**Kick-off: 7-inch first-person-view racing quadcopter**

A distributor that supplies race pilots and flying clubs wants a ready-built 7-inch quadcopter. Pilots see through its nose camera, race it, and at times carry light loads. The distributor also stocks the spares, so it wants few kinds of them. We plan 3,000 craft a year. It is a middle-priced product: pilots compare prices, but they leave a craft that breaks often.

What it must do:
- Lift 2.5 kg besides its 0.85 kg battery, and hover with both until the battery is spent.
- Give 25 N of thrust at each rotor for a few seconds.
- Weigh under 650 g without battery.
- Fit a case of 410 x 480 mm inside, propellers and antennas fitted, battery off.
- Tilt the nose camera from level to at least 40 degrees up, and hold it there.
- Keep control and live video at 1 km.
- Survive a fall from 2 m onto grass. Propellers may break.
- Let a pilot mend a crashed frame at the field with hand tools and no soldering.

It flies in dry weather, among dust and cut grass.

What it must fit:
- Battery: the pilot's own six-cell pack, 22.2 V (25.2 V full), up to 160 mm long and 52 mm wide, with an XT60 plug, held by the pilot's straps.
- Propellers: standard M5 hubs, so that shop spares fit.
- Boards: the standard 30.5 mm square of M3 screws.
- Nose camera: standard 19 mm wide body with M2 threads in its sides.
- Action-camera tray, which the distributor already sells: four 4 mm holes, 55 mm apart in front and 62 mm behind, the rows 28.5 mm apart.
- Radio: 915 MHz control, 5.8 GHz analogue video, SMA antenna thread.

Processes and suppliers are open.

The designer's answer:

Positions are from the middle of the board stack, x toward the tail.

## What the loads come to

1. **Two flight cases set the sizes.** I allow the craft the brief's full 650 g. Loaded, it weighs 0.65 + 0.85 + 2.5 = 4.0 kg, so each rotor hovers at 4.0 x 9.81 / 4 = 9.8 N. At full thrust, 4 x 25 N, the pack and payload press on their seat with 100 x 3.35 / 4.0 = 84 N.

## Keeping four 178 mm discs off a 52 mm pack

2. **The rotors stand wider than they are long.** Beside the pack, a rotor axis must be at least 89 + 26 = 115 mm off the centre line. A square pattern of 200 mm would put the blade tips 11 mm from the centre line, over the pack. I set the axes 134.8 mm out in front, 124.4 mm behind and 200 mm fore and aft. Neighbouring discs clear each other by 22 mm.
3. **The front pair is wider because of the camera tray.** Its holes need ears on the top plate. At the rear pair's width the front blades would clear them by only 3.5 mm; as set, they clear by 13.9 mm.

## Arms that break one at a time

4. **Four separate arms, all alike.** A one-piece cross needs a 6 mm blank of about 233 x 314 mm, mostly cut away, and one crack scraps it. Separate arms lie between a lower and a middle plate, with three M3 screws each. Turned over, the same arm serves the other side. Its root has flats for both the 57 degree front and the 50 degree rear sweep, and butts against its neighbours with 0.1 mm of play, so a side knock passes into the next arm.
5. **Carbon-fibre laminate, 6 mm thick, fibres along the arm.** Width falls from about 15 to 10.2 mm. Stress outside the plates is 25 N x 114.5 mm / (15 x 6² / 6 mm³) = 32 MPa, against roughly 500 MPa that such laminate bears, so in flight stiffness decides. With 60 GPa, 118 mm free and a mean width of 12.5 mm, the arm bends 25 x 118³ / (3 x 60,000 x 225) = 1.0 mm. At 4 mm thick it would bend 3.4 mm.

## A deep nose and a shallow bay

6. **The nose floor is the lower plate; the tail floor is the middle plate.** Boards, nuts and screw ends rise 19.5 mm above the middle plate. Standoffs of 22 mm leave 2.5 mm under the top plate for a strap. The camera, 19 mm tall, needs 23.6 mm to swing about a pivot at mid-height, so it would not fit there. Dropping the nose floor by one arm and one plate gives 30.5 mm. The top plate is forked, because the tilted lens rises 1 mm past its underside.
7. **The top plate is 2 mm carbon laminate.** As a beam of 64.7 mm between standoffs, with 23.6 mm of solid width, it sees 84 x 64.7 / 4 / (23.6 x 2² / 6) = 86 MPa and sags about 0.5 mm. A 2 mm rubber pad lifts the pack over the 1.65 mm screw heads. The pad's middle lies within 1 mm of the rotors' middle, so a centred pack loads the rotors evenly.

## Choosing the motor by its winding

8. **Direct drive by 2811 outrunners of 1300 rpm/V.** Full thrust needs about 21,500 rpm. At 22.2 V a 900 rpm/V winding stops at 20,000 rpm. A 1750 rpm/V winding draws 60 A for 0.33 N m; this one draws 45 A and runs free to 28,900 rpm.
9. **Torque covers the loaded hover on estimate; at the top it isn't shown yet.** I estimate 0.33 N m for 25 N. Loaded hover then takes 0.33 x 9.8 / 25 = 0.129 N m against 0.15 rated. A stator 10 mm high peaks at 0.3 N m, which gives only about 23 N. Torque grows with the stator's height, so this one is 11 mm high and peaks at 0.3 x 11 / 10 = 0.33 N m. That adds 4.7 g at each of the four tips. The 12,000 motors a year are ordered to that height and peak. Nothing is spare: if a thrust stand shows that 25 N takes more, the motor must grow again. The motor's own ball bearings carry the rotor.
10. **Propellers are moulded in PA6-GF30.** A blade pulls with 0.0022 kg x 0.038 m x (2,251 rad/s)² = 424 N. Glass-filled nylon stretches less than clear polycarbonate, but breaks sooner in a crash.

## Soft parts for camera and antennas

11. **TPU cheeks hold the camera.** They slide over the nose standoffs. Two M2 pivot screws and a lock screw in a 45 degree slot squeeze them on the case.
12. **One TPU tail mount holds both antennas.** The control dipole lies crosswise, 21 mm behind the carbon plates; the video antenna rises at 41 degrees.

## Power and wiring

13. **The boards stand on silicone grommets**, the four-in-one speed controller (20 A a channel for good, 60 A for seconds) below the flight controller. Three motor leads lie flat on each arm under cloth tape. A cable tie binds the battery leads and capacitor to the middle plate, so a pull on the plug spares the solder pads. The battery leads rise through a notch in the top plate's tail.

## Making it, 3,000 a year

- Plates and arms: routed from carbon laminate. Corners of the plate windows are at least 1.1 mm in radius for a 2 mm cutter.
- Standoffs: turned from aluminium 6061-T6, tapped at both ends.
- Propellers, cheeks, tail mount: injection moulded. The tail mount needs two side slides.
- Pad: die-cut rubber, stuck on.
- Boards: etched and reflowed on FR4.
- Bought: motors, camera, transmitter, receiver, antennas, plug, capacitor, grommets, press nuts, screws.

## Assembly and field repair

1. Press eight nuts into the middle plate.
2. Put four standoff screws up through the lower plate; they locate the arms and the middle plate.
3. Add the standoffs, then tighten the arm and stack screws from below.
4. Bolt on the motors. Seat the speed controller and capacitor, and solder the leads.
5. Add the flight controller, its nuts and plugs, then transmitter and receiver.
6. Fit camera and tail mount, tie the battery leads and wrap the arm leads.
7. Close with the top plate and stick on the pad.
8. Set the 60 A throttle limit, check motor directions and failsafe, then fit the propellers.

To change an arm, take off the top plate and one stack nut, cut the tape, free the motor (four screws) and draw the arm's three screws. The motor leads stay soldered.

## Check against the brief

Every point left open below holds up the release. Two tests come first: 25 N on a thrust stand, and how long the plug bears full throttle.

- Hover with 2.5 kg and battery: met on estimate, 0.129 of 0.15 N m; heat to be tested.
- 25 N a rotor: not shown. The estimate takes 0.33 of 0.33 N m, with nothing to spare; to be proved on a thrust stand. If it takes more, the stator must grow and its mass come off elsewhere.
- Under 650 g: probably missed; to be weighed. The pieces add up to roughly 644 g, with motors of 70 g each and both circuit boards bare; the boards' components and copper come on top, and probably weigh more than the 6 g left. The eleventh millimetre of stator takes 4 x 4.7 = 19 g of the sum, since foot, bell and propeller seat stay as they are. What the scales show above 650 g must come off the lower and middle plates, which have few windows yet.
- Case: met, 378 x 447 mm with the video antenna, in 410 x 480 mm.
- Pack: fits. Centred, it clears the rear blades by 11.6 mm; further back, by as little as 9.5 mm. It must be strapped straight. A blade that cuts the pack can set it alight, and arms 10 mm shorter would take away 10 x sin 50° = 7.7 mm and leave as little as 1.8 mm.
- Camera tilt: range met, 0 to 45 degrees where 40 are asked; the friction that holds it is to be tested. Near 25 degrees the lens stands 1.3 mm ahead of the top plate, open to a head-on hit, until the plate's two prongs are drawn further forward than that.
- XT60: fits. It is rated 60 A, and full throttle can draw about 170 A, so that is for seconds only. The pack is unfused. To keep the plug from overheating, the flight controller is set to cut the throttle back to 60 A after a few seconds; how many the plug bears is to be tested.
- M5 hubs, 30.5 mm boards, 19 mm camera, SMA and radio bands: met.
- Camera tray: its holes are met, but a centred 160 mm pack reaches 9 mm ahead of the rear pair, so the tray needs a shorter pack. Question to the distributor: may the tray be offered for shorter packs only?
- 1 km range, 2 m fall, dust in the open motors: to be tested.
- Field repair: met for an arm. A spare middle plate is supplied with its nuts pressed in, and takes longer, since tape and tie must be cut.
- Price: not costed.

design.py (build123d, millimetres) builds the pieces and their assembly, and ends with product, the parts list, where each made piece names the folder of its shop programs. Its other words: bodies: what moves as one, the first standing still; joins: how the copies of a body hold; joints: a tree, each at 0 in the pose drawn; holds_by: the pair that keeps a setting, or hand, or load; loose: taken away before the rest moves; flexible: thin and springy; stops: copies that meet at the end of a range; cables: drawn only; order: each copy with the way it comes from, and how far; show: about six seconds of the product at work; in_place: wound, tied or threaded where it sits; yearly: how many are made in a year; spec: the ratings, loads, sizes and flows of such a product; drives: what moves each axis; tools: tool points with their payload; balances: it walks, flies, swims or balances. Part 1 of 2:

FILE: design.py
"""7-inch FPV quadcopter: plate frame, four 2811 outrunners, a two-board stack. The nose points to -x."""
import math

from build123d import *


# Levels of the frame
BUTTON_HEAD = 1.65  # the craft rests on the heads of its M3 screws
PLATE_T, MIDDLE_T, ARM_T, PAD_T = 2, 2.5, 6, 2
POST_D, POST_L, POST_TAP = 5, 22, 8
POST_WAIST, POST_COLLAR, POST_BLEND = 4.4, 3.5, 0.8
NOSE_POST_L = POST_L + MIDDLE_T + ARM_T
Z_LOWER = BUTTON_HEAD
Z_ARM = Z_LOWER + PLATE_T
Z_MIDDLE = Z_ARM + ARM_T
Z_BAY = Z_MIDDLE + MIDDLE_T
Z_TOP = Z_BAY + POST_L
Z_PAD = Z_TOP + PLATE_T
M3_CLEAR, M2_CLEAR = 3.2, 2.2
WINDOW_R = 1.1  # corners that the 2 mm router bit leaves

# Arms: x runs out from the stack screw, +y toward the waist between two arms
STACK_PITCH, SMALL_PITCH = 30.5, 20  # standard board patterns
ARM_L, FRONT_SWEEP, REAR_SWEEP = 142.5, 57, 50  # keeps the rear blades 9.5 mm off a 52 mm pack
ARM_POST_HOLE, ARM_NUT_HOLE = (20, -6.5), (12, 5)
ROOT_GAP, ROOT_SIDES, ROOT_BENDS = 0.1, (18, 13.3), (1, 2, 6, 1.5)  # each root butts against both its neighbours
ARM_EDGE, ARM_RELIEF = 0.5, 8.5
SHANK = ((28, 7.4), (116.5, 5.1))  # station and half width
PAD_HALF, PAD_CORNER, TIP_REACH, TIP_R = 11.6, 5, 25.5, 4
TIP_WINDOW = (13, 23, 4.8)  # from and to, beyond the motor's axis, and half width
WRAP_FROM, WRAP_W, WRAP_T = 36, 19, 0.4

# Body
NOSE_POST, TAIL_POST = (-110, 19), (93.5, 16.5)
ACTION_HOLES, ACTION_D = ((-92.5, 27.5), (-64, 31)), 4
EAR_R = 4.5  # leaves the blade tips 13.9 mm
CHEVRON_FIRST, CHEVRON_PITCH, CHEVRON_W = -37.5, 20, 8.5
CHEVRON_WIDE, CHEVRON_NARROW = (5.5, 15), (4, 11)  # from and to, across the plate
BROACH_D, BROACH_H, BROACH_SUNK, BROACH_HOLE = 5.6, 1.5, 1.5, 4.2  # standard M3 broaching nut for laminate
BROACH_SHANK = BROACH_HOLE + 0.08  # its knurl, 4.7 over the teeth, cuts its own splines in the hole

# Motor 2811, heights above the arm
BELL_D, RING_Z, RING_H = 33, 4.9, 13.7
RIM_H, RIM_EDGE, RIM_BORE, SEAT_Z, SEAT_D, CROWN_Z = 1.2, 0.6, 30.4, 23.8, 12, 22.8
SPOKES, SPOKE_W, SPOKE_SLANT, VENT_IN = 6, 1.4, 1.5, 6.5
STATOR_D, STATOR_H, STATOR_Z, SLOTS, AIR_GAP = 28, 11, 6, 12, 0.3
YOKE_D, TOOTH_W, SHOE_T, SLOT_MOUTH, END_TURN = 16.6, 2, 0.8, 1.6, 1.2
TUBE_D, TUBE_H, CEILING_Z, COLLAR_D, END_SCREW_H = 14, 18, 20.5, 7, 2
FOOT_T, FOOT_W, FOOT_HUB, MOTOR_PCD = 4.2, 6.4, 17, 19  # standard motor face: 4 x M3 on a 19 circle
STUD_D, STUD_THREAD, SHAFT_TOP, SHAFT_BORE, SHAFT_PLAY = 5, 10, 39, 2.5, 0.04
WASHER_T = 0.5

# Propeller 7 x 3.5, three blades
BLADES, HUB_D, HUB_H, HUB_BORE, HUB_DRAFT = 3, 13, 7.7, 5.02, 1  # standard M5 propeller hub
TRAILING_EDGE = 0.5  # the least land that a mould keeps
BLADE = [  # radius, leading edge ahead and high, width in plan, drop to the trailing edge, camber, thickness
    (4, 4.2, 5.7, 8.4, 1.2, 0.3, 3.8),  # the root leaves the top of the hub, in line with the blade's pull
    (10, 5.8, 7.9, 11.6, 5.6, 0.6, 3.2),
    (17, 7.6, 9.5, 15.6, 8.8, 0.8, 2.5),
    (25, 8.4, 9.2, 17.3, 8.2, 0.85, 2.2),
    (34, 8.6, 8.6, 17.6, 6.8, 0.85, 2.0),
    (44, 8.4, 8.0, 17.0, 5.4, 0.8, 1.8),
    (54, 7.9, 7.4, 15.7, 4.1, 0.7, 1.6),
    (64, 7.0, 6.8, 13.6, 3.0, 0.6, 1.4),
    (73, 5.9, 6.3, 11.2, 2.2, 0.45, 1.2),
    (80, 4.7, 5.9, 8.7, 1.5, 0.35, 1.0),
    (85, 3.5, 5.7, 6.6, 1.1, 0.25, 0.9),
    (88.9, 1.9, 5.5, 4.2, 0.7, 0.15, 0.8)]
CHORD_STEPS = [(k / 6) ** 2 for k in range(7)]  # closer together round the nose
PROP_NUT_H = 7.1

# Board stack
FULL_VOLTS, RATED_AMPS = 25.2, 20  # a full 6S pack, and one motor's steady current
BOARD_T, BOARD_R, BOARD_HOLE = 1.6, 3, 4.2
ESC_L, ESC_W, FC_W = 50, 45, 37
GROMMET_D, GROMMET_SHORT, GROMMET_LONG = 6.3, 2.1, 3
GROMMET_H = GROMMET_SHORT + BOARD_T + GROMMET_LONG
Z_GROMMET = Z_BAY + BROACH_H
Z_ESC = Z_GROMMET + GROMMET_SHORT
Z_FC = Z_GROMMET + GROMMET_H + GROMMET_LONG
PHASE_PITCH, PHASE_PAD_Y, PHASE_HOLE = 5.8, 20.6, 1.7
BATTERY_PAD, BATTERY_HOLE = (21.3, 5.5), 3.4
HARNESS_Y, CAMERA_SOCKET_Y, VIDEO_SOCKET_Y, RADIO_SOCKET_Y, SOCKET_MID = 2.6, -8, -4.2, 5.2, 1.5  # JST SH sockets
HARNESS_WAYS, VIDEO_WAYS = 10, 6  # supply and ground take two contacts each
SH_PLUG_L, SH_PLUG_H, SH_PLUG_OUT = 2, 2.8, 1.3
CAP_D, CAP_L, CAP_X, CAP_LEG, CAP_PITCH, TAPE_T = 12.5, 20, 26.5, 0.6, 5, 1
CAP_LEG_OUT, CAP_LEG_TIP = 1.5, (10, 6.3, -4.2)  # its legs are bent back along the can, where two stranded leads take over
Z_CAP = Z_BAY + TAPE_T + CAP_D / 2
TIE_X, TIE_Y, TIE_SLOT, TIE_W, TIE_T, TIE_HEAD, LEAD_ANGLE = 40, 9.3, 2.6, 2.5, 1, (4.7, 3.6, 5), 15

# Radio and video
VTX_X, VTX_W, VTX_FOOT, VTX_BOARD, VTX_SINK = 64, 29, 3, 1.2, 5.5
VTX_SOCKET, VTX_COAX_Y = (-12, -4), -7
RECEIVER_AT, RECEIVER = (84.5, 5), (11, 16, 3.5)
CAMERA_X, CAMERA_W, CAMERA_FRONT, CAMERA_BACK = -98, 19, 4, 7  # standard 19 mm micro camera
CAMERA_TILT, CAMERA_MOST = 25, 45
LENS_D, LENS_REACH, LENS_CAP_D, LENS_CAP_L = 14, 16, 16, 4
LOCK_R, LOCK_ANGLE = 7, 50  # the lock screw, behind and below the pivot
CAMERA_TAP = 5
Z_CAMERA = Z_ARM + NOSE_POST_L / 2
SLEEVE_D, CHEEK_T, CHEEK_H, CHEEK_FROM, CHEEK_TO, SLEEVE_WINDOW = 8.5, 3.5, 25, 7, 23, (3.4, 11.5)
STERN_X, STERN_R, TAIL_WALL, STERN_DROP, LEDGE_Z, RIDGE_Z, TAIL_DRAFT = 25.5, 12.5, 3, 3, 13, 21.5, 0.7
HOOD_FOOT, HOOD_TOP, STERN_NOTCH_Z = 24.5, (11, 31.5), 1.5
RIB_T, RIB_FRONT, RIB_PLAY, POCKET_DEPTH = 2.4, (17, 24), 0.1, 3  # the ribs key the SMA socket and flank the dipole's T-piece
STALK_FOOT, STALK_RISE, SMA_D, SMA_HOLE, SMA_AF = (26, 17.5), 41, 6.35, 6.5, 8  # SMA bulkhead, 1/4-36
STALK_L, STALK_D, DRUM_D, DRUM_L = 76, 3.6, 15.5, 13
DIPOLE_AT, DIPOLE_D, DIPOLE_HALF, DIPOLE_SPAN, DIPOLE_SWEEP = (28, 3.6), 4.4, 15, 142, 4
DIPOLE_TEE = (6, 8, 5)
CLIP_BORE, CLIP_THROAT = DIPOLE_D - 0.3, DIPOLE_D - 1  # the soft clip grips the dipole
PLUG_AT, PLUG_RISE, PLUG_W, PLUG_T, PLUG_L, SHEATH_L, PLUG_PITCH = (105, -4.5, 51.5), 38, 15.6, 8.2, 15.5, 10, 7.2  # XT60
MOTOR_WIRE, BATTERY_WIRE, CAP_WIRE, SIGNAL_WIRE = 2.2, 4.2, 1.8, 0.8

ON_FLOOR = (Align.CENTER, Align.CENTER, Align.MIN)
HANGING = (Align.CENTER, Align.CENTER, Align.MAX)


def polar(r, angle):
    return r * math.cos(math.radians(angle)), r * math.sin(math.radians(angle))


def both(*points):
    """Each point, and its twin across the centre line."""
    return [(x, side * y) for x, y in points for side in (-1, 1)]


def square(pitch, x=0):
    return both((x - pitch / 2, pitch / 2), (x + pitch / 2, pitch / 2))


def arm_place(root, heading, flipped):
    return Pos(*root, Z_ARM + ARM_T / 2) * Rot(0, 0, heading) * Rot(180 * flipped, 0, 0)


STACK = square(STACK_PITCH)
# name: stack screw, heading, arm turned over, sense of rotation seen from above, blade angle
CORNERS = {"front left": (STACK[0], FRONT_SWEEP - 180, False, -1, -12),
           "front right": (STACK[1], 180 - FRONT_SWEEP, True, 1, -12),
           "rear right": (STACK[3], REAR_SWEEP, False, -1, 1.5),
           "rear left": (STACK[2], -REAR_SWEEP, True, 1, -7.5)}
ARMS = [arm_place(*corner[:3]) for corner in CORNERS.values()]


def on_arm(k, x, y, z=0):
    """A point of arm k, z above its upper face."""
    p = (ARMS[k] * Pos(x, y)).position
    return p.X, p.Y, Z_MIDDLE + z


MID_POSTS = [on_arm(k, *ARM_POST_HOLE)[:2] for k in range(4)]
ARM_NUTS = [on_arm(k, *ARM_NUT_HOLE)[:2] for k in range(4)]
MOTOR_HOLES = [polar(MOTOR_PCD / 2, 45 + 90 * k) for k in range(4)]


def contour(bends):
    """A face bounded by arcs (x, y, r) and the tangents between them, anticlockwise; r < 0 is a hollow bend."""
    ends = []
    for (x0, y0, r0), (x1, y1, r1) in zip(bends, bends[1:] + bends[:1]):
        way = math.atan2(y1 - y0, x1 - x0) - math.asin((r1 - r0) / math.hypot(x1 - x0, y1 - y0))
        out = Vector(math.sin(way), -math.cos(way))
        ends.append((Vector(x0, y0) + out * r0, Vector(x1, y1) + out * r1, Vector(math.cos(way), math.sin(way))))
    edges = []
    for (a, b, way), (c, _, _) in zip(ends, ends[1:] + ends[:1]):
        edges += [Edge.make_line(a, b), Edge.make_tangent_arc(b, way, c)]
    return Face(Wire(edges))


def symmetric(half):
    """The contour whose +y half is given from tail to nose."""
    return contour(half + [(x, -y, r) for x, y, r in half[::-1] if y])


def window(corners, r=WINDOW_R):
    face = Face(Wire.make_polygon(corners))
    face = face.fillet_2d(r, face.vertices())
    return face if face.normal_at().Z > 0 else -face


def hexagon(across, turn=0):
    return RegularPolygon(across / 2, 6, major_radius=False, rotation=turn)


def twin_windows(corners, r=WINDOW_R):
    return [window([(x, side * y) for x, y in corners], r) for side in (-1, 1)]


def chevron_corners(count):
    slots = []
    for k in range(count):
        x, (y0, y1) = CHEVRON_FIRST + k * CHEVRON_PITCH, CHEVRON_WIDE if k < 3 else CHEVRON_NARROW
        slots += [[(x, side * y0), (x + CHEVRON_W, side * y0), (x + CHEVRON_W + y1 - y0, side * y1), (x + y1 - y0, side * y1)] for side in (-1, 1)]
    return slots


def chevrons(count):
    return [window(corners) for corners in chevron_corners(count)]


def shank_half(x):
    (x0, w0), (x1, w1) = SHANK
    return w0 + (w1 - w0) * (x - x0) / (x1 - x0)


def root_bends():
    """The corners of an arm's root. One flat meets the other arm of its side; the next two meet its twin across the centre line, in front and behind."""
    waist = STACK_PITCH / 2 * math.cos(math.radians(FRONT_SWEEP - REAR_SWEEP) / 2) - ROOT_GAP / 2
    flats = [(90, ROOT_SIDES[0]), (180 - (FRONT_SWEEP + REAR_SWEEP) / 2, waist),  # the way that each faces, and how far it is from the stack screw
             *[(270 - sweep, (STACK_PITCH - ROOT_GAP) / 2) for sweep in (FRONT_SWEEP, REAR_SWEEP)], (270, ROOT_SIDES[1])]
    bends = []
    for (a, first), (b, second), r in zip(flats, flats[1:], ROOT_BENDS):
        turn = math.radians(b - a)
        centre = Vector(first - r, (second - r - (first - r) * math.cos(turn)) / math.sin(turn)).rotate(Axis.Z, a)
        bends.append((centre.X, centre.Y, r))
    return bends


# Frame: plates and arms of 3K carbon-fibre epoxy laminate, 0/90, the arms' fibres along their length
def make_top_plate():
    with BuildPart() as plate:
        with BuildSketch():
            add(symmetric([(88, 0, -6), (*TAIL_POST, 4.2), (62, 45.5, -30), (46, 24.3, -8), (*MID_POSTS[2], 4), (21, 28.3, -8),
                           (-19, 28.3, -8), (*MID_POSTS[1], 4), (-42, 24, -4), (-54, 24, -4), (*ACTION_HOLES[1], EAR_R),
                           (-78, 29.5, -8), (*ACTION_HOLES[0], EAR_R), (*NOSE_POST, 4.2), (-95, 17, -3), (-91, 0, -16)]))
            add(chevrons(6), mode=Mode.SUBTRACT)
            add(twin_windows([(-60, 9.7), (-44, 9.7), (-38, 15.3), (-56.5, 15.3)]), mode=Mode.SUBTRACT)
            add(twin_windows([(-74, 8.5), (-68.5, 6.3), (-64.3, 11.3), (-72.5, 17.5)], 1.5), mode=Mode.SUBTRACT)
            add(window([(-61.5, -4.6), (-49.5, -4.6), (-53, 0), (-49.5, 4.6), (-61.5, 4.6)]), mode=Mode.SUBTRACT)
        extrude(amount=PLATE_T)
        with Locations(*both(NOSE_POST, TAIL_POST), *MID_POSTS):
            Hole(M3_CLEAR / 2)
        with Locations(*both(*ACTION_HOLES), (-68, 0)):
            Hole(ACTION_D / 2)
    return plate.part


def make_lower_plate():
    with BuildPart() as plate:
        with BuildSketch():
            add(symmetric([(56, 0, -25), (*MID_POSTS[2], 4.6), (*ARM_NUTS[2], 4.6), (0.8, 42, -17), (*ARM_NUTS[1], 4.6),
                           (*MID_POSTS[1], 4.6), (-46, 23, -6), (-55, 14.5, 4), (-68, 31, -15), (-84, 16, 4), (-96, 28, -10),
                           (*NOSE_POST, 4.6), (-113.5, 9.2, -4), (-112.5, 0, 4.2)]))
            with Locations((-86, 0), (-57, 0), (-40, 0)):
                SlotOverall(12, 6.5, rotation=90, mode=Mode.SUBTRACT)
            with Locations((-72, 0)):
                Circle(4.5, mode=Mode.SUBTRACT)
        extrude(amount=PLATE_T)
        with Locations(*both(NOSE_POST, (-55, 13)), *MID_POSTS, *ARM_NUTS, *STACK):
            Hole(M3_CLEAR / 2)
        with Locations(*both((-63, 10))):
            Hole(M2_CLEAR / 2)
    return plate.part


def make_middle_plate():
    with BuildPart() as plate:
        with BuildSketch():
            add(symmetric([(98, 0, -9), (*TAIL_POST, 4.4), (88, 23, -3), (82.5, 18.5, 3), (73, 22, -6), (52, 28, -12),
                           (*MID_POSTS[2], 4.6), (*ARM_NUTS[2], 5), (0.8, 42.5, -17), (*ARM_NUTS[1], 5), (*MID_POSTS[1], 4.6),
                           (-34, 8, 5)]))
            with Locations(*both((-31, 12))):
                SlotOverall(9, 6, rotation=90, mode=Mode.SUBTRACT)
            with Locations(*both((81.5, 5.5))):
                RectangleRounded(6, 6, 2, mode=Mode.SUBTRACT)
            with Locations(*both((TIE_X, TIE_Y + TIE_SLOT / 2))):
                RectangleRounded(TIE_W + 2.5, TIE_SLOT, WINDOW_R, mode=Mode.SUBTRACT)
        extrude(amount=MIDDLE_T)
        with Locations(*both(TAIL_POST), *MID_POSTS):
            Hole(M3_CLEAR / 2)
        with Locations(*ARM_NUTS, *STACK):
            Hole(BROACH_HOLE / 2)
        with Locations(*square(SMALL_PITCH, VTX_X)):
            Hole(M2_CLEAR / 2)
    return plate.part


def make_arm():
    (near, wide), (far, slim), (first, last, half) = *SHANK, TIP_WINDOW
    pad = [(ARM_L - 5.5, PAD_HALF - PAD_CORNER, PAD_CORNER), (ARM_L + 0.5, PAD_HALF + 11.4, -12), (ARM_L + 6.5, PAD_HALF - PAD_CORNER, PAD_CORNER)]
    neck = [(far, slim + 25, -25), *pad]
    with BuildPart() as arm:
        with BuildSketch():
            add(contour([*root_bends(), (*ARM_POST_HOLE, 4.4), (near + 3, -wide - 12, -12), *[(x, -y, r) for x, y, r in neck],
                         (ARM_L + TIP_REACH - TIP_R, 0, TIP_R), *neck[::-1], (near - 5, wide + 30, -30)]))
            add(window([(ARM_L + first, -half), (ARM_L + last, 0), (ARM_L + first, half)], 2), mode=Mode.SUBTRACT)
            with Locations((ARM_L, 0)):
                Circle(ARM_RELIEF / 2, mode=Mode.SUBTRACT)  # room for the motor's end screw
        extrude(amount=ARM_T / 2, both=True)
        chamfer([e for face in arm.faces().filter_by(Axis.Z) for e in face.outer_wire().edges()], ARM_EDGE)
        with Locations((0, 0), ARM_POST_HOLE, ARM_NUT_HOLE, *[(ARM_L + x, y) for x, y in MOTOR_HOLES]):
            Hole(M3_CLEAR / 2)
    return arm.part


def tapped_post(length, waisted):
    with BuildPart() as post:
        Cylinder(POST_D / 2, length, align=ON_FLOOR)
        chamfer(post.edges().filter_by(GeomType.CIRCLE), 0.2)
        if waisted:
            with BuildSketch(Plane.XZ):
                Polygon((POST_D / 2, POST_COLLAR), (POST_D / 2, length - POST_COLLAR), (POST_WAIST / 2, length - POST_COLLAR - POST_BLEND),
                        (POST_WAIST / 2, POST_COLLAR + POST_BLEND), align=None)
            revolve(axis=Axis.Z, mode=Mode.SUBTRACT)
        Hole(2.5 / 2)  # tap drill
        with Locations((0, 0, 0), (0, 0, length - POST_TAP)):
            Cylinder(3 / 2, POST_TAP, align=ON_FLOOR, mode=Mode.SUBTRACT)  # M3
    return post.part


def make_standoff():
    return tapped_post(POST_L, True)


def make_nose_standoff():
    return tapped_post(NOSE_POST_L, False)


PAD_HALF_OUTLINE = [(52.5, 0, 1.5), (63.5, 13.5, 1.5), (42, 15, 5), (33, 21, 3), (24, 19.5, 5), (-24, 19.5, 5), (-31, 23.5, 2),
                    (-38, 23.5, 2), (-38, 13, 4), (-49.5, 0, 2)]  # corners and their radii, tail to nose


def pad_corners():
    return PAD_HALF_OUTLINE + [(x, -y, r) for x, y, r in PAD_HALF_OUTLINE[::-1] if y]


def make_battery_pad():
    with BuildPart() as pad:
        with BuildSketch() as plan:
            Polygon(*[c[:2] for c in pad_corners()], align=None)
            for x, y, r in pad_corners():
                fillet(plan.vertices().sort_by_distance((x, y))[0], r)
            add(chevrons(5), mode=Mode.SUBTRACT)
        extrude(amount=PAD_T)
    return pad.part


def cheek_line():
    """The middle of the cheek's wall in plan, from the sleeve back."""
    y = CAMERA_W / 2 + CHEEK_T / 2 - NOSE_POST[1]
    return [(0, 0), (CHEEK_FROM, y), (CHEEK_TO, y)]


def make_camera_cheek():
    """The right one; the left is the same piece, turned over."""
    pivot, (_, knee, end) = CAMERA_X - NOSE_POST[0], cheek_line()
    with BuildPart() as cheek:
        with BuildSketch():
            Polygon((-1.5, -CHEEK_T / 2), (knee[0] - 1, knee[1] - CHEEK_T / 2), (end[0], end[1] - CHEEK_T / 2), (end[0], end[1] + CHEEK_T / 2),
                    (knee[0] + 1, knee[1] + CHEEK_T / 2), (2.5, CHEEK_T / 2), align=None)
        extrude(amount=CHEEK_H / 2, both=True)
        fillet(cheek.faces().sort_by(Axis.X)[-1].edges().filter_by(Axis.Y), 5)
        Cylinder(SLEEVE_D / 2, NOSE_POST_L)
        Hole(POST_D / 2)
        with BuildSketch(Plane.XZ):
            with Locations((-SLEEVE_D / 2, 0)):
                Ellipse(*SLEEVE_WINDOW)  # the standoff shows here
            with Locations((pivot, 0)):
                Circle(M2_CLEAR / 2)
                SlotArc(Edge.make_circle(LOCK_R, start_angle=LOCK_ANGLE, end_angle=LOCK_ANGLE + CAMERA_MOST), M2_CLEAR)
        extrude(amount=CHEEK_TO, both=True, mode=Mode.SUBTRACT)
    return cheek.part


def stalk_plane():
    """The tail mount's deck, whose normal is the video antenna's axis."""
    x, z = polar(1, STALK_RISE)
    return Plane((STALK_FOOT[0], 0, STALK_FOOT[1]), x_dir=(0, 1, 0), z_dir=(x, 0, z))


def deck_x(z, below=0):
    return STALK_FOOT[0] - (z - STALK_FOOT[1]) * math.tan(math.radians(STALK_RISE)) - below / math.cos(math.radians(STALK_RISE))


def tail_hull(inset, start):
    """The tail mount's plan from x = start to the round stern, drawn up with draft."""
    half, r = TAIL_POST[1] + 1.5 - inset, STERN_R - inset
    with BuildPart() as hull:
        with BuildSketch(Plane.XY.offset(-STERN_DROP)):
            add(contour([(STERN_X, 0, r), (-20, 0, half + 2)]))
        extrude(amount=HOOD_TOP[1] + STERN_DROP + 1, taper=TAIL_DRAFT)
        split(bisect_by=Plane.YZ.offset(start))
    return hull.part


def tail_room():
    """The hollow between the tail mount's walls, under its deck and hood, and the notch in its stern."""
    (x, z), ledge = HOOD_TOP, LEDGE_Z - TAIL_WALL + 1
    with BuildPart() as room:
        add(tail_hull(TAIL_WALL, SLEEVE_D / 2 + 0.5))
        with BuildSketch(Plane.XZ):
            Polygon((x - 2, z - 1.5), (deck_x(HOOD_FOOT - 1.5, TAIL_WALL), HOOD_FOOT - 1.5), (deck_x(ledge, TAIL_WALL), ledge), (50, ledge), (50, 40), (0, 40), (0, z - 1.5), align=None)
        extrude(amount=30, both=True, mode=Mode.SUBTRACT)
        with BuildSketch(Plane.YZ.offset(STERN_X)):
            Polygon((-4, -STERN_DROP), (4, -STERN_DROP), (2, STERN_NOTCH_Z), (-2, STERN_NOTCH_Z), align=None)
        extrude(amount=STERN_R + 1)
    return room.part


def tail_openings():
    """What is open to either side: the windows of wall and sleeve, and the dipole's clip."""
    x, z = DIPOLE_AT
    with BuildPart() as openings:
        with BuildSketch(Plane.XZ):
            add(window([(10, 3), (22.5, 3), (14, 15.5), (10, 15.5)], 1.5))
            with Locations(DIPOLE_AT):
                Circle(CLIP_BORE / 2)
            Polygon((x - CLIP_THROAT / 2, z), (x - CLIP_THROAT / 2, 1.2), (x - DIPOLE_D / 2 - 0.4, 0), (x - DIPOLE_D / 2 - 0.4, -STERN_DROP - 1),
                    (x + DIPOLE_D / 2 + 0.4, -STERN_DROP - 1), (x + DIPOLE_D / 2 + 0.4, 0), (x + CLIP_THROAT / 2, 1.2), (x + CLIP_THROAT / 2, z), align=None)
        extrude(amount=-50)
        with BuildSketch(Plane.XZ.offset(-TAIL_POST[1])):
            with Locations((-SLEEVE_D / 2, POST_L / 2 + 1)):
                Ellipse(2.8, 7.5)
        extrude(amount=TAIL_POST[1] - 50)
        mirror(about=Plane.XZ)
    return openings.part


def tail_ribs():
    """Two ribs from the deck to the stern. A pocket between them holds four flats of the socket's hexagon; lower down they flank the dipole's T-piece."""
    (x, z), (head, foot), half = DIPOLE_AT, RIB_FRONT, (SMA_AF + RIB_PLAY) / 2
    lean, notch = RIDGE_Z * math.tan(math.radians(TAIL_DRAFT)), DIPOLE_D / 2 + 0.2
    with BuildPart() as ribs:
        with BuildSketch(Plane.YZ):
            Polygon((-half - RIB_T, 0), (half + RIB_T, 0), (half + RIB_T + lean, RIDGE_Z + 1), (-half - RIB_T - lean, RIDGE_Z + 1), align=None)
        extrude(amount=50)
        with BuildSketch(Plane.XZ):
            Polygon((foot, 0), (50, 0), (50, RIDGE_Z + 1), (head - lean, RIDGE_Z + 1), (head, LEDGE_Z + 3), align=None)
            with Locations(DIPOLE_AT):
                Circle(notch, mode=Mode.SUBTRACT)
            Polygon((x - notch - 0.3, 0), (x + notch + 0.3, 0), (x + notch, z), (x - notch, z), align=None, mode=Mode.SUBTRACT)
        extrude(amount=30, both=True, mode=Mode.INTERSECT)
        add(tail_room(), mode=Mode.INTERSECT)
        with BuildPart(mode=Mode.SUBTRACT):
            with BuildSketch(stalk_plane().offset(-TAIL_WALL)):
                hexagon(2 * half, 30)
                Rectangle(2 * half, 40, align=(Align.CENTER, Align.MAX))
            extrude(amount=-POCKET_DEPTH)
            with BuildSketch(stalk_plane().offset(-TAIL_WALL - POCKET_DEPTH)):
                Rectangle(2 * half, 80)
            extrude(amount=-30)
            with Locations((x, 0, 0)):
                Box(30, 2 * half, LEDGE_Z, align=ON_FLOOR)
    return ribs.part


def make_tail_mount():
    x, z = HOOD_TOP
    with BuildPart() as mount:
        add(tail_hull(0, 0))
        with BuildSketch(Plane.XZ):
            Polygon((0, 0), (DIPOLE_AT[0], 0), (DIPOLE_AT[0], -STERN_DROP), (50, -STERN_DROP), (50, LEDGE_Z), (deck_x(LEDGE_Z), LEDGE_Z),
                    (deck_x(HOOD_FOOT), HOOD_FOOT), (x, z), (x - 1, z), (x - 2, RIDGE_Z), (0, RIDGE_Z), align=None)
        extrude(amount=30, both=True, mode=Mode.INTERSECT)
        add(tail_room(), mode=Mode.SUBTRACT)
        with BuildSketch():
            Rectangle(SLEEVE_D + 1.2, 2 * TAIL_POST[1] - 4.5)
        extrude(amount=POST_L, taper=-TAIL_DRAFT, mode=Mode.SUBTRACT)
        with BuildSketch():
            with Locations(*both((0, TAIL_POST[1]))):
                Circle(SLEEVE_D / 2 + 0.15)
        extrude(amount=POST_L, taper=TAIL_DRAFT)
        with Locations(*both((0, TAIL_POST[1]))):
            Hole(POST_D / 2)
        add(tail_openings(), mode=Mode.SUBTRACT)
        add(tail_ribs())
        with Locations(stalk_plane()):
            Cylinder(SMA_HOLE / 2, 2 * TAIL_WALL + 1, mode=Mode.SUBTRACT)
    return mount.part


def make_arm_wrap():
    def loop(x, grow):
        w, h, top = shank_half(x) + grow, ARM_T / 2 + grow, ARM_T / 2 + MOTOR_WIRE + 0.1 + grow
        return window([(-w, -h), (w, -h), (w, h), (1.5 * MOTOR_WIRE + grow, top), (-1.5 * MOTOR_WIRE - grow, top), (-w, h)], 0.3 + grow)
    with BuildPart() as wrap:
        for grow, mode in ((WRAP_T, Mode.ADD), (0, Mode.SUBTRACT)):
            loft([Plane.YZ.offset(x) * loop(x, grow) for x in (WRAP_FROM, WRAP_FROM + WRAP_W)], ruled=True, mode=mode)
    return wrap.part


# Motor, bought whole and balanced: every part stands at its height above the arm; bearings and single magnets stay undrawn
def make_motor_base():
    with BuildPart() as base:
        with BuildSketch() as foot:
            Circle(FOOT_HUB / 2)
            for angle in (45, -45):
                SlotCenterToCenter(MOTOR_PCD, FOOT_W, rotation=angle)
            fillet([v for v in foot.vertices() if abs(math.hypot(v.X, v.Y) - FOOT_HUB / 2) < 0.01 and abs(v.Y) > 0.01], 2.2)
        extrude(amount=FOOT_T)
        Cylinder(TUBE_D / 2 + 0.5, STATOR_Z, align=ON_FLOOR)  # the stator's shoulder
        Cylinder(TUBE_D / 2, TUBE_H, align=ON_FLOOR)
        Hole((STUD_D + SHAFT_PLAY) / 2)
        with Locations(*MOTOR_HOLES):
            Hole(3 / 2)  # M3
    return base.part


def make_bell():
    rim = RING_Z + RING_H
    with BuildPart() as bell:
        with BuildSketch(Plane.XZ):
            Polygon((STUD_D / 2, CEILING_Z), (SEAT_D / 2 + 1, CEILING_Z), (RIM_BORE / 2, rim), (BELL_D / 2, rim), (BELL_D / 2, rim + RIM_H - RIM_EDGE),
                    (BELL_D / 2 - RIM_EDGE, rim + RIM_H), (SEAT_D / 2, CROWN_Z), (SEAT_D / 2, SEAT_Z), (STUD_D / 2, SEAT_Z), align=None)
        revolve(axis=Axis.Z)
        with BuildSketch() as vents:
            Circle(RIM_BORE / 2 - 0.1)
            Circle(VENT_IN, mode=Mode.SUBTRACT)
            with PolarLocations(0, SPOKES):
                with Locations((RIM_BORE / 4 + 2, SPOKE_SLANT)):
                    Rectangle(RIM_BORE / 2, SPOKE_W, mode=Mode.SUBTRACT)
            fillet(vents.vertices(), 0.8)
        extrude(amount=SEAT_Z, mode=Mode.SUBTRACT)
    return bell.part


def make_flux_ring():
    """The steel ring with its magnets."""
    with BuildPart() as ring:
        with BuildSketch(Plane.XY.offset(RING_Z)):
            Circle(BELL_D / 2)
            Circle(RIM_BORE / 2, mode=Mode.SUBTRACT)
        extrude(amount=RING_H)
        with BuildSketch(Plane.XY.offset(STATOR_Z)):
            Circle(RIM_BORE / 2)
            Circle(STATOR_D / 2 + AIR_GAP, mode=Mode.SUBTRACT)
        extrude(amount=STATOR_H)
    return ring.part


def make_shaft():
    with BuildPart() as shaft:
        for d, z0, z1 in ((COLLAR_D, -END_SCREW_H, -SHAFT_PLAY), (STUD_D, -SHAFT_PLAY, SHAFT_TOP), (COLLAR_D, TUBE_H + SHAFT_PLAY, CEILING_Z)):
            with Locations((0, 0, z0)):
                Cylinder(d / 2, z1 - z0, align=ON_FLOOR)
        ends = shaft.edges().filter_by(GeomType.CIRCLE).group_by(Axis.Z)
        chamfer(ends[0] + ends[-1], 0.5)
        with Locations((0, 0, SHAFT_TOP)):
            Hole(SHAFT_BORE / 2, SHAFT_TOP - SEAT_Z)
    return shaft.part


def make_stator():
    with BuildPart() as stator:
        with BuildSketch(Plane.XY.offset(STATOR_Z)):
            Circle(STATOR_D / 2)
            Circle(STATOR_D / 2 - SHOE_T, mode=Mode.SUBTRACT)
            with PolarLocations(STATOR_D / 2, SLOTS, 180 / SLOTS):
                Rectangle(4 * SHOE_T, SLOT_MOUTH, mode=Mode.SUBTRACT)
            with PolarLocations(STATOR_D / 4, SLOTS):
                Rectangle(STATOR_D / 2 - SHOE_T, TOOTH_W)
            Circle(YOKE_D / 2)
            Circle(TUBE_D / 2, mode=Mode.SUBTRACT)
        extrude(amount=STATOR_H)
    return stator.part


def make_winding():
    """Twelve coils, and the ring of wire that links them under the yoke."""
    inner, outer = YOKE_D / 2 + 0.1, STATOR_D / 2 - SHOE_T - 0.4
    middle = STATOR_Z + STATOR_H / 2
    with BuildPart() as coil:
        for r in (inner, outer):
            w = 2 * r * math.tan(math.pi / SLOTS) - 0.4
            with BuildSketch(Plane.YZ.offset(r)):
                with Locations((0, middle)):
                    RectangleRounded(w, STATOR_H + 2 * END_TURN, END_TURN)
        loft(ruled=True)
        with Locations((inner, 0, middle)):
            Box(STATOR_D, TOOTH_W, STATOR_H, mode=Mode.SUBTRACT)
    with BuildPart() as winding:
        with PolarLocations(0, SLOTS):
            add(coil.part)
        with BuildSketch(Plane.XY.offset(STATOR_Z - 1)):
            Circle(inner + 0.8)
            Circle(inner - 0.4, mode=Mode.SUBTRACT)
        extrude(amount=0.8)
    return winding.part


def camber_point(row, s, hand):
    """On the middle line of one station of a blade, s of the way from its nose to its trailing edge."""
    r, ahead, high, width, drop, camber, _ = row
    return Vector(r, hand * (ahead - width * s), high - drop * s + 4 * camber * s * (1 - s))


def aerofoil(row, hand):
    """One station: from the thin trailing edge along the face, round the nose and over the back."""
    halves = [Vector(0, 0, math.sqrt(s) * (2.6 * (row[-1] - 0.6 * TRAILING_EDGE) * (1 - s) + TRAILING_EDGE) / 2) for s in CHORD_STEPS]
    face, back = ([camber_point(row, s, hand) + half * side for s, half in zip(CHORD_STEPS, halves)] for side in (-1, 1))
    points = face[:0:-1] + back
    return Wire([Edge.make_spline(points, parameters=list(range(len(points)))), Edge.make_line(points[-1], points[0])])


def make_propeller(hand):
    """hand: 1 turns anticlockwise seen from above, -1 clockwise."""
    blade = Solid.make_loft([aerofoil(row, hand) for row in BLADE])
    with BuildPart() as propeller:
        with BuildSketch():
            Circle(HUB_D / 2)
        extrude(amount=HUB_H, taper=HUB_DRAFT)
        with PolarLocations(0, BLADES):
            add(blade)
        Hole(HUB_BORE / 2)
    return propeller.part


def make_propeller_cw():
    return make_propeller(-1)


def make_propeller_ccw():
    return make_propeller(1)


# Boards, bare
def board(length, width):
    with BuildPart() as pcb:
        with BuildSketch():
            RectangleRounded(length, width, BOARD_R)
        extrude(amount=BOARD_T)
        with Locations(*STACK):
            Hole(BOARD_HOLE / 2)
    return pcb.part


def make_speed_controller():
    with BuildPart() as pcb:
        add(board(ESC_L, ESC_W))
        with Locations(*both(BATTERY_PAD)):
            Hole(BATTERY_HOLE / 2)
        with GridLocations(PHASE_PITCH, 2 * PHASE_PAD_Y, 6, 2):
            Hole(PHASE_HOLE / 2)
    return pcb.part


def make_flight_controller():
    return board(FC_W, FC_W)


# Bought parts
def make_grommet():
    with BuildPart() as grommet:
        Cylinder(GROMMET_D / 2, GROMMET_H, align=ON_FLOOR)
        chamfer(grommet.edges().filter_by(GeomType.CIRCLE), 0.4)
        with BuildSketch(Plane.XY.offset(GROMMET_SHORT)):
            Circle(GROMMET_D)
            Circle(BOARD_HOLE / 2, mode=Mode.SUBTRACT)
        extrude(amount=BOARD_T, mode=Mode.SUBTRACT)
        Hole(3.1 / 2)
    return grommet.part


def make_capacitor():
    """Along x, its legs at the +x end."""
    (x, y, z), out = CAP_LEG_TIP, CAP_L + CAP_LEG_OUT
    with BuildPart() as cap:
        with BuildSketch(Plane.YZ):
            Circle(CAP_D / 2)
        extrude(amount=CAP_L)
        fillet(cap.edges().filter_by(GeomType.CIRCLE), 0.6)
        for side in (-1, 1):
            root = (CAP_L, side * CAP_PITCH / 2, 0)
            with BuildLine() as leg:
                FilletPolyline(root, (out, *root[1:]), (out, side * y, z), (x, side * y, z), radius=1)
            with BuildSketch(Plane(root, z_dir=(1, 0, 0))):
                Circle(CAP_LEG / 2)
            sweep(path=leg.wire())
    return cap.part


TIED_LEAD = polar((CAP_D + BATTERY_WIRE) / 2, LEAD_ANGLE)  # from the capacitor's axis


def make_cable_tie():
    """Binds the capacitor and both battery leads to the middle plate, so that a pull on the plug spares the pads."""
    (y, z), under = TIED_LEAD, Z_MIDDLE - Z_CAP
    bundle = [(TIE_Y, under, 0.03), (y, z, BATTERY_WIRE / 2), (0, 0, CAP_D / 2), (-y, z, BATTERY_WIRE / 2), (-TIE_Y, under, 0.03)]
    with BuildPart() as tie:
        with Locations((0, y + BATTERY_WIRE / 2, z - TIE_HEAD[2] / 2)):
            Box(*TIE_HEAD, align=(Align.CENTER, Align.MIN, Align.CENTER))
        with BuildSketch(Plane.YZ):
            add(contour([(a, b, r + TIE_T) for a, b, r in bundle]))
            add(contour(bundle), mode=Mode.SUBTRACT)
        extrude(amount=TIE_W / 2, both=True)
    return tie.part


def make_sh_plug(ways):
    """JST SH at a board's edge, its leads toward +x: only what stands out of the socket"""
    with BuildPart() as plug:
        with Locations((SH_PLUG_OUT, 0, BOARD_T + SOCKET_MID)):
            Box(SH_PLUG_L, ways + 1, SH_PLUG_H, align=(Align.MAX, Align.CENTER, Align.CENTER))
            Box(SH_PLUG_L / 2, ways + 1.8, SH_PLUG_H / 2, align=(Align.MAX, Align.CENTER, Align.MIN))  # finger grips
    return plug.part


def make_transmitter():
    with BuildPart() as vtx:
        with BuildSketch():
            with Locations(*square(SMALL_PITCH)):
                Circle(2.2)
        extrude(amount=VTX_FOOT)
        with BuildSketch(Plane.XY.offset(VTX_FOOT)):
            RectangleRounded(VTX_W, VTX_W, 2)
        extrude(amount=VTX_BOARD)
        with Locations((2, 0, VTX_FOOT + VTX_BOARD)):
            Box(VTX_W - 8, VTX_W - 3, VTX_SINK, align=ON_FLOOR)
        with Locations((2, 0, VTX_FOOT + VTX_BOARD + VTX_SINK)):
            with GridLocations(0, 3, 1, 8):
                Box(VTX_W, 1.6, 2.5, align=HANGING, mode=Mode.SUBTRACT)  # cooling fins
        with Locations((*VTX_SOCKET, VTX_FOOT + VTX_BOARD)):
            Box(3, VIDEO_WAYS + 2, 4, align=ON_FLOOR)  # JST SH socket
        with BuildSketch(Plane.YZ.offset(VTX_W / 2 - 2)):
            with Locations((VTX_COAX_Y, VTX_FOOT + VTX_BOARD + 1.4)):
                Circle(1.6)  # MMCX socket
        extrude(amount=5)
        with Locations(*square(SMALL_PITCH)):
            Cylinder(2 / 2, 5, align=ON_FLOOR, mode=Mode.SUBTRACT)  # M2
    return vtx.part


def make_receiver():
    with BuildPart() as receiver:
        Box(*RECEIVER, align=ON_FLOOR)
        fillet(receiver.edges().filter_by(Axis.Y), 1)
    return receiver.part


def make_foam_tape():
    with BuildPart() as tape:
        Box(RECEIVER[0] - 2, RECEIVER[1], TAPE_T, align=ON_FLOOR)
    return tape.part


CAMERA_LOCK = polar(LOCK_R, -LOCK_ANGLE)
CAMERA_SCREWS = ((-1, (0, 0)), (1, (0, 0)), (-1, CAMERA_LOCK))  # side and place
CAMERA_PLUG = (CAMERA_BACK + 4, -4, 6.5)


def make_camera():
    """Looks along -x; the origin is on its pivot."""
    with BuildPart() as camera:
        with BuildSketch(Plane.YZ.offset(-CAMERA_FRONT)):
            RectangleRounded(CAMERA_W, CAMERA_W, 1.5)
        extrude(amount=CAMERA_FRONT + CAMERA_BACK)
        chamfer(camera.faces().sort_by(Axis.X)[0].edges(), 1.2)
        with BuildSketch(Plane.YZ.offset(CAMERA_BACK - 1)):  # the back cover's seam
            Rectangle(CAMERA_W, CAMERA_W)
            RectangleRounded(CAMERA_W - 0.8, CAMERA_W - 0.8, 1.1, mode=Mode.SUBTRACT)
        extrude(amount=-0.4, mode=Mode.SUBTRACT)
        for d, reach in ((LENS_D + 1, CAMERA_FRONT + 3), (12, LENS_REACH - 6)):  # holder and M12 barrel
            with BuildSketch(Plane.YZ):
                Circle(d / 2)
            extrude(amount=-reach)
        with BuildSketch(Plane.YZ.offset(-LENS_REACH)):
            Circle(LENS_D / 2)
        extrude(amount=6)
        with BuildSketch(Plane.YZ.offset(-LENS_REACH)):
            Circle(LENS_D / 2 - 1.5)
        extrude(amount=0.6, mode=Mode.SUBTRACT)
        for side, at in CAMERA_SCREWS:
            with BuildSketch(Plane.XZ.offset(-side * CAMERA_W / 2)):
                with Locations(at):
                    Circle(2 / 2)  # M2
            extrude(amount=side * CAMERA_TAP, mode=Mode.SUBTRACT)
    return camera.part


def make_camera_plug():
    with BuildPart() as plug:
        with Locations((CAMERA_BACK + 2, *CAMERA_PLUG[1:])):
            Box(4, 9, 3.4)
    return plug.part


def make_lens_cap():
    with BuildPart() as cap:
        with BuildSketch(Plane.YZ.offset(-LENS_REACH - 1)):
            Circle(LENS_CAP_D / 2)
        extrude(amount=LENS_CAP_L + 1)
        with BuildSketch(Plane.YZ.offset(-LENS_REACH - 1)):
            add(window([(-6.5, -4), (0, -13.5), (6.5, -4)]))  # pull tab
            with Locations((0, LENS_CAP_D / 2)):
                RectangleRounded(6, 4, 0.6)  # thumb lug
        extrude(amount=1)
        with BuildSketch(Plane.YZ.offset(-LENS_REACH - 1)):  # raised rim
            Circle(LENS_CAP_D / 2 - 0.6)
            Circle(LENS_CAP_D / 2 - 1.6, mode=Mode.SUBTRACT)
        extrude(amount=-0.4)
        with BuildSketch(Plane.YZ.offset(-LENS_REACH)):
            Circle(LENS_D / 2)
        extrude(amount=LENS_CAP_L, mode=Mode.SUBTRACT)
    return cap.part


SMA_NUT_H, SMA_OUT, SMA_BACK = 1.6, 7.5, 9


def make_sma_socket():
    """z = 0 is the outer face of the deck."""
    with BuildPart() as socket:
        with BuildSketch(Plane.XY.offset(-TAIL_WALL)):
            hexagon(SMA_AF, 30)
        extrude(amount=-POCKET_DEPTH)
        with Locations((0, 0, -TAIL_WALL)):
            Cylinder(SMA_D / 2, TAIL_WALL + SMA_OUT, align=ON_FLOOR)
        Cylinder(1.7, SMA_BACK, align=HANGING)  # crimp sleeve
    return socket.part


def make_sma_nut():
    with BuildPart() as nut:
        with BuildSketch():
            hexagon(SMA_AF)
        extrude(amount=SMA_NUT_H)
        Hole(SMA_D / 2)
    return nut.part


def make_sma_plug():
    with BuildPart() as plug:
        with BuildSketch(Plane.XY.offset(SMA_OUT - 4.5)):
            hexagon(SMA_AF)
        extrude(amount=7)
        Cylinder(SMA_D / 2, SMA_OUT, align=ON_FLOOR, mode=Mode.SUBTRACT)
    return plug.part


def make_video_antenna():
    foot = SMA_OUT + 2.5
    with BuildPart() as antenna:
        with BuildSketch(Plane.XZ) as side:
            Polygon((0, foot), (2.7, foot), (2.7, foot + 11), (STALK_D / 2, foot + 15), (STALK_D / 2, STALK_L - 5), (2.8, STALK_L - 2), (DRUM_D / 2, STALK_L),
                    (DRUM_D / 2, STALK_L + DRUM_L), (0, STALK_L + DRUM_L), align=None)
            fillet(side.vertices().group_by(Axis.X)[-1], 1)
        revolve(axis=Axis.Z)
    return antenna.part


def make_dipole():
    reach = DIPOLE_SPAN / 2 - DIPOLE_HALF
    with BuildPart() as dipole:
        Cylinder(DIPOLE_D / 2, 2 * DIPOLE_HALF, rotation=(90, 0, 0))
        Box(*DIPOLE_TEE)
        with BuildSketch(Plane.YZ):
            Circle(1.6)
        extrude(amount=-7)
        for side in (-1, 1):
            way = Vector(-math.sin(math.radians(DIPOLE_SWEEP)), side * math.cos(math.radians(DIPOLE_SWEEP)), 0)
            with Locations(Plane((0, side * DIPOLE_HALF, 0), z_dir=way)):
                with Locations((0, 0, -1)):
                    Cylinder(0.65, reach, align=ON_FLOOR)
                with Locations((0, 0, reach - 1.3)):  # end cap
                    Cylinder(1.3, 6.5, align=HANGING)
                    Sphere(1.3, arc_size1=0, align=ON_FLOOR)
    return dipole.part


def plug_section(grow=0):
    w, t = PLUG_W / 2 + grow, PLUG_T / 2 + grow
    return window([(-w, -t), (w - 2.6, -t), (w, 2.6 - t), (w, t - 2.6), (w - 2.6, t), (-w, t)], 0.6)


def make_battery_plug():
    """XT60 male: z runs from the leads to the mouth."""
    with BuildPart() as plug:
        with BuildSketch(Plane.XY.offset(SHEATH_L)):
            add(plug_section())
        extrude(amount=PLUG_L)
        with BuildSketch(Plane.XY.offset(SHEATH_L + PLUG_L)):
            add(plug_section(-0.9))
        extrude(amount=-8, mode=Mode.SUBTRACT)
        with Locations((PLUG_PITCH / 2, 0, SHEATH_L), (-PLUG_PITCH / 2, 0, SHEATH_L)):
            Cylinder(1.75, PLUG_L - 1, align=ON_FLOOR)
        with Locations(*[(side * PLUG_PITCH / 2, 0, SHEATH_L + PLUG_L) for side in (-1, 1)]):
            for size in ((4, 0.4), (0.4, 4)):  # the pins are slit crosswise
                Box(*size, 6, align=HANGING, mode=Mode.SUBTRACT)
    return plug.part


def make_plug_sheath():
    with BuildPart() as sheath:
        with BuildSketch():
            add(plug_section(-0.6))
        with BuildSketch(Plane.XY.offset(SHEATH_L)):
            add(plug_section())
        loft(ruled=True)
        with BuildSketch(Plane.YZ):
            with Locations((0, SHEATH_L / 2)), GridLocations(PLUG_T, SHEATH_L / 4, 2, 3):
                Circle(0.8)  # finger grooves
        extrude(amount=PLUG_W, both=True, mode=Mode.SUBTRACT)
    return sheath.part


def make_button_screw(length):
    """ISO 7380 M3."""
    with BuildPart() as screw:
        with BuildSketch(Plane.XZ):
            with BuildLine():
                Polyline((1.2, BUTTON_HEAD), (0, BUTTON_HEAD), (0, -length), (1.5, -length), (1.5, 0), (2.85, 0), (2.85, 0.25))
                RadiusArc((1.2, BUTTON_HEAD), (2.85, 0.25), 3)
            make_face()
        revolve(axis=Axis.Z)
        with BuildSketch(Plane.XY.offset(BUTTON_HEAD)):
            hexagon(2)
        extrude(amount=-1.1, mode=Mode.SUBTRACT)
    return screw.part


def make_cap_screw(length):
    """ISO 4762 M2."""
    with BuildPart() as screw:
        Cylinder(1.9, 2, align=ON_FLOOR)
        Cylinder(1, length, align=HANGING)
        with BuildSketch(Plane.XY.offset(2)):
            hexagon(1.5)
        extrude(amount=-1.1, mode=Mode.SUBTRACT)
    return screw.part


def make_camera_washer():
    """DIN 137 M2, drawn flat."""
    with BuildPart() as washer:
        Cylinder(5 / 2, WASHER_T, align=ON_FLOOR)
        Hole(M2_CLEAR / 2)
    return washer.part


def make_press_nut():
    with BuildPart() as nut:
        Cylinder(BROACH_D / 2, BROACH_H, align=ON_FLOOR)
        Cylinder(BROACH_SHANK / 2, BROACH_SUNK, align=HANGING)
        chamfer(nut.edges().group_by(Axis.Z)[0], 0.2)
        Hole(3 / 2)
    return nut.part


def make_stack_nut():
    """ISO 10511 M3."""
    with BuildPart() as nut:
        with BuildSketch():
            hexagon(5.5)
        extrude(amount=2.4)
        Cylinder(2.6, 4, align=ON_FLOOR)
        Hole(3 / 2)
    return nut.part


def make_propeller_nut():
    """DIN 6926 M5."""
    with BuildPart() as nut:
        with BuildSketch(Plane.XZ) as side:
            Polygon((0, 0), (5.9, 0), (5.9, 1), (3.8, 1.9), (3.8, PROP_NUT_H), (0, PROP_NUT_H), align=None)
            fillet(side.vertices().group_by(Axis.Y)[-1].sort_by(Axis.X)[-1], 0.9)
        revolve(axis=Axis.Z)
        with BuildSketch():
            hexagon(8)
        extrude(amount=5)
        Hole(STUD_D / 2)
    return nut.part

# Places
MOTORS = [Pos(on_arm(k, ARM_L, 0)) * Rot(0, 0, corner[1]) for k, corner in enumerate(CORNERS.values())]
ROTORS = [Pos(on_arm(k, ARM_L, 0)) * Rot(0, 0, corner[4]) for k, corner in enumerate(CORNERS.values())]
CAMERA = Pos(CAMERA_X, 0, Z_CAMERA) * Rot(0, CAMERA_TILT, 0)
TAIL = Pos(TAIL_POST[0], 0, Z_BAY)
STALK = TAIL * stalk_plane().location
PLUG = Plane(PLUG_AT, x_dir=(0, 1, 0), z_dir=(polar(1, PLUG_RISE)[0], 0, polar(1, PLUG_RISE)[1])).location
UPWARD, FORWARD = Rot(180, 0, 0), Rot(0, 0, 180)
CHEEK_SEATS = [CAMERA * Pos(x, side * (CAMERA_W / 2 + CHEEK_T), z) * Rot(-90 * side, 0, 0) for side, (x, z) in CAMERA_SCREWS]

if __name__ == "__main__":
    arm, wrap, standoff, nose_standoff, cheek = make_arm(), make_arm_wrap(), make_standoff(), make_nose_standoff(), make_camera_cheek()
    base, stator, winding, bell, flux_ring, shaft = make_motor_base(), make_stator(), make_winding(), make_bell(), make_flux_ring(), make_shaft()
    propeller_cw, propeller_ccw, propeller_nut = make_propeller_cw(), make_propeller_ccw(), make_propeller_nut()
    grommet, press_nut, stack_nut = make_grommet(), make_press_nut(), make_stack_nut()
    harness_plug, foam_tape = make_sh_plug(HARNESS_WAYS), make_foam_tape()
    m3 = {length: make_button_screw(length) for length in (8, 10, 12, 16, 30)}
    m2, wave_washer = {length: make_cap_screw(length) for length in (6, 8)}, make_camera_washer()
    assembly = Compound(children=[
        Pos(0, 0, Z_LOWER) * make_lower_plate(),  # Lower plate-1
        *[place * arm for place in ARMS],  # Arm
        Pos(0, 0, Z_MIDDLE) * make_middle_plate(),  # Middle plate-1
        Pos(0, 0, Z_TOP) * make_top_plate(),  # Top plate-1
        Pos(0, 0, Z_PAD) * make_battery_pad(),  # Battery pad-1
        *[Pos(x, y, Z_BAY) * press_nut for x, y in ARM_NUTS + STACK],  # Press nut
        *[Pos(x, y, Z_BAY) * standoff for x, y in MID_POSTS + both(TAIL_POST)],  # Standoff
        *[Pos(x, y, Z_ARM) * nose_standoff for x, y in both(NOSE_POST)],  # Nose standoff
        *[Pos(x, y, Z_LOWER) * UPWARD * m3[12] for x, y in ARM_NUTS],  # Arm screw
        *[Pos(x, y, Z_LOWER) * UPWARD * m3[16] for x, y in MID_POSTS],  # Standoff screw
        *[Pos(x, y, Z_LOWER) * UPWARD * m3[30] for x, y in STACK],  # Stack screw
        *[Pos(x, y, Z_LOWER) * UPWARD * m3[8] for x, y in both(NOSE_POST)],  # Plate screw
        *[Pos(x, y, Z_MIDDLE) * UPWARD * m3[8] for x, y in both(TAIL_POST)],  # Plate screw
        *[Pos(x, y, Z_PAD) * m3[8] for x, y in MID_POSTS + both(TAIL_POST, NOSE_POST)],  # Plate screw
        *[place * base for place in MOTORS],  # Motor base
        *[place * stator for place in MOTORS],  # Stator
        *[place * winding for place in MOTORS],  # Winding
        *[place * shaft for place in ROTORS],  # Shaft
        *[place * bell for place in ROTORS],  # Bell
        *[place * flux_ring for place in ROTORS],  # Flux ring
        *[place * Pos(x, y, -ARM_T) * UPWARD * m3[10] for place in MOTORS for x, y in MOTOR_HOLES],  # Motor screw
        *[place * Pos(0, 0, SEAT_Z) * propeller_cw for place in ROTORS[0::2]],  # Propeller CW
        *[place * Pos(0, 0, SEAT_Z) * propeller_ccw for place in ROTORS[1::2]],  # Propeller CCW
        *[place * Pos(0, 0, SEAT_Z + HUB_H) * propeller_nut for place in ROTORS],  # Propeller nut
        *[arm_place(root, heading, False) * wrap for root, heading, *_ in CORNERS.values()],  # Arm wrap
        Pos(0, 0, Z_ESC) * make_speed_controller(),  # Speed controller-1
        Pos(0, 0, Z_FC) * make_flight_controller(),  # Flight controller-1
        *[Pos(x, y, Z_GROMMET) * grommet for x, y in STACK],  # Grommet
        *[Pos(x, y, Z_GROMMET + 2 * GROMMET_H) * UPWARD * grommet for x, y in STACK],  # Grommet
        *[Pos(x, y, Z_GROMMET + 2 * GROMMET_H) * stack_nut for x, y in STACK],  # Stack nut
        Pos(CAP_X, 0, Z_CAP) * make_capacitor(),  # Capacitor-1
        Pos(TIE_X, 0, Z_CAP) * make_cable_tie(),  # Cable tie-1
        *[Pos(-length / 2, HARNESS_Y, z) * FORWARD * harness_plug for length, z in ((ESC_L, Z_ESC), (FC_W, Z_FC))],  # Harness plug
        Pos(-FC_W / 2, CAMERA_SOCKET_Y, Z_FC) * FORWARD * make_sh_plug(3),  # Camera lead plug-1
        Pos(FC_W / 2, VIDEO_SOCKET_Y, Z_FC) * make_sh_plug(VIDEO_WAYS),  # Video lead plug-1
        Pos(FC_W / 2, RADIO_SOCKET_Y, Z_FC) * make_sh_plug(4),  # Radio lead plug-1
        PLUG * make_battery_plug(),  # Battery plug-1
        PLUG * make_plug_sheath(),  # Plug sheath-1
        Pos(VTX_X, 0, Z_BAY) * make_transmitter(),  # Video transmitter-1
        *[Pos(x, y, Z_MIDDLE) * UPWARD * m2[6] for x, y in square(SMALL_PITCH, VTX_X)],  # Transmitter screw
        Pos(*RECEIVER_AT, Z_BAY) * foam_tape,  # Foam tape-1
        Pos(CAP_X + CAP_L / 2, 0, Z_BAY) * Rot(0, 0, 90) * foam_tape,  # Foam tape-2
        Pos(*RECEIVER_AT, Z_BAY + TAPE_T) * make_receiver(),  # Receiver-1
        Pos(NOSE_POST[0], -NOSE_POST[1], Z_CAMERA) * UPWARD * cheek,  # Camera cheek-1
        Pos(*NOSE_POST, Z_CAMERA) * cheek,  # Camera cheek-2
        CAMERA * make_camera(),  # Camera-1
        CAMERA * make_camera_plug(),  # Camera plug-1
        CAMERA * make_lens_cap(),  # Lens cap-1
        *[place * wave_washer for place in CHEEK_SEATS],  # Camera washer
        *[place * Pos(0, 0, WASHER_T) * m2[8] for place in CHEEK_SEATS],  # Camera screw
        TAIL * make_tail_mount(),  # Tail mount-1
        STALK * make_sma_socket(),  # SMA socket-1
        STALK * make_sma_nut(),  # SMA nut-1
        STALK * make_sma_plug(),  # SMA plug-1
        STALK * make_video_antenna(),  # Video antenna-1
        TAIL * Pos(DIPOLE_AT[0], 0, DIPOLE_AT[1]) * make_dipole(),  # Dipole-1
    ])


def copies(name, count, first=1):
    return [f"{name}-{k}" for k in range(first, first + count)]


def thread(male, d, pitch, start, end):
    return {"male": male, "d": d, "pitch": pitch, "from": list(start), "to": list(end)}


def put(names, way=(0, 0, 1), travel=40):
    return {"put": [names] if isinstance(names, str) else names, "from": list(way), "travel": travel}


def point(place, *at):
    return tuple((place * Pos(*at)).position)


def heading(place, *way):
    return tuple(Vector(point(place, *way)) - place.position)


def lead(d, colour, points, first=None, last=None, end_on="frame"):
    """A cable through points, which leaves along first and arrives along last."""
    ways = [Vector(b) - Vector(a) for a, b in zip([points[0], *points], [*points[1:], points[-1]])]
    ways[0], ways[-1] = Vector(first or ways[0]), Vector(last or ways[-1])
    bodies = ["frame"] * (len(points) - 1) + [end_on]
    return {"d": d, "finish": colour, "through": [[body, list(p), list(w.normalized())] for body, p, w in zip(bodies, points, ways)]}


def motor_lead(k, n):
    """Lead n (-1, 0, 1) of motor k, from its winding along the arm to its pad."""
    y, low = n * MOTOR_WIRE, MOTOR_WIRE / 2 + 0.03
    ahead, side = (math.copysign(1, v) for v in MID_POSTS[k])
    pad = (ahead * PHASE_PITCH * (1.5 - n), side * PHASE_PAD_Y, Z_ESC + BOARD_T + low)
    over = (ahead * (16.5 - 3.5 * n), side * (24.8 + 1.8 * n), pad[2] + 0.1)
    return lead(MOTOR_WIRE, "black rubber", [on_arm(k, ARM_L - 11.5, y, STATOR_Z - END_TURN - low), on_arm(k, ARM_L - 20, y, low + 0.4), on_arm(k, ARM_L - 30, y, low), on_arm(k, 75, y, low),
                                             on_arm(k, WRAP_FROM + WRAP_W + 2, y, low), on_arm(k, WRAP_FROM + 4, y, low), on_arm(k, WRAP_FROM - 1, y, low + 0.05),
                                             on_arm(k, 25, y + 1, 4.4), on_arm(k, 17, y + 2.5, 7.6), over, pad])


def battery_lead(side, colour):
    """From its pad, along the capacitor under the tie, over the transmitter and up through the tail notch."""
    (y, z), pad = TIED_LEAD, (BATTERY_PAD[0], side * (BATTERY_PAD[1] + 1), Z_ESC + BOARD_T + BATTERY_WIRE / 2)
    tied = [(CAP_X + 2, side * (y + 0.5), Z_CAP + z - 1), (TIE_X, side * y, Z_CAP + z), (TIE_X + 7, side * (y + 0.6), Z_CAP + z + 0.9)]
    free = [(56, side * 10, 25.5), (66, side * 9 - 1.5, 27.5), (80, side * 4.5 - 2, 28.5), (92.5, side * 3.2 - 2.5, 35.5)]
    return lead(BATTERY_WIRE, colour, [pad, *tied, *free, point(PLUG, side * PLUG_PITCH / 2, 0, 0)], (1, side * 0.5, 0), heading(PLUG, 0, 0, 1))


def capacitor_lead(side, colour):
    """Stranded silicone wire, so that the board floats free of the can."""
    x, y, z = CAP_LEG_TIP
    return lead(CAP_WIRE, colour, [(CAP_X + x, side * y, Z_CAP + z), (CAP_X + 3, side * (y + 1), Z_ESC - CAP_WIRE), (BATTERY_PAD[0] + 1, side * BATTERY_PAD[1], Z_ESC - CAP_WIRE / 2)],
                (-1, 0, 0), (-1, 0, 0))


X_ESC_PLUG, X_FC_PLUG = ESC_L / 2 + SH_PLUG_OUT, FC_W / 2 + SH_PLUG_OUT
Z_ESC_SOCKET, Z_FC_SOCKET = Z_ESC + BOARD_T + SOCKET_MID, Z_FC + BOARD_T + SOCKET_MID
RED, BLACK, YELLOW, WHITE, GREEN = "#c8202c plastic", "black plastic", "#e0b020 plastic", "white plastic", "#208040 plastic"


def harness_wire(n, colour):
    y, turn = HARNESS_Y + (HARNESS_WAYS - 1) / 2 - n, (Z_FC_SOCKET - Z_ESC_SOCKET) / 2
    return lead(SIGNAL_WIRE, colour, [(-X_ESC_PLUG, y, Z_ESC_SOCKET), (-X_ESC_PLUG - turn - 1, y, Z_ESC_SOCKET + turn), (-X_ESC_PLUG, y, Z_FC_SOCKET), (-X_FC_PLUG, y, Z_FC_SOCKET)],
                (-1, 0, 0), (1, 0, 0))


def camera_wire(n, colour):
    y = CAMERA_SOCKET_Y + 1 - n
    return lead(SIGNAL_WIRE, colour, [(-X_FC_PLUG, y, Z_FC_SOCKET), (-30, y, 24.5), (-48, y, 13), (-62, y, 12.5), (-76, y + 1.5, 17),
                                      point(CAMERA, CAMERA_PLUG[0], CAMERA_PLUG[1] + 1 - n, CAMERA_PLUG[2])], (-1, 0, 0), heading(CAMERA, -1, 0, 0), "camera")
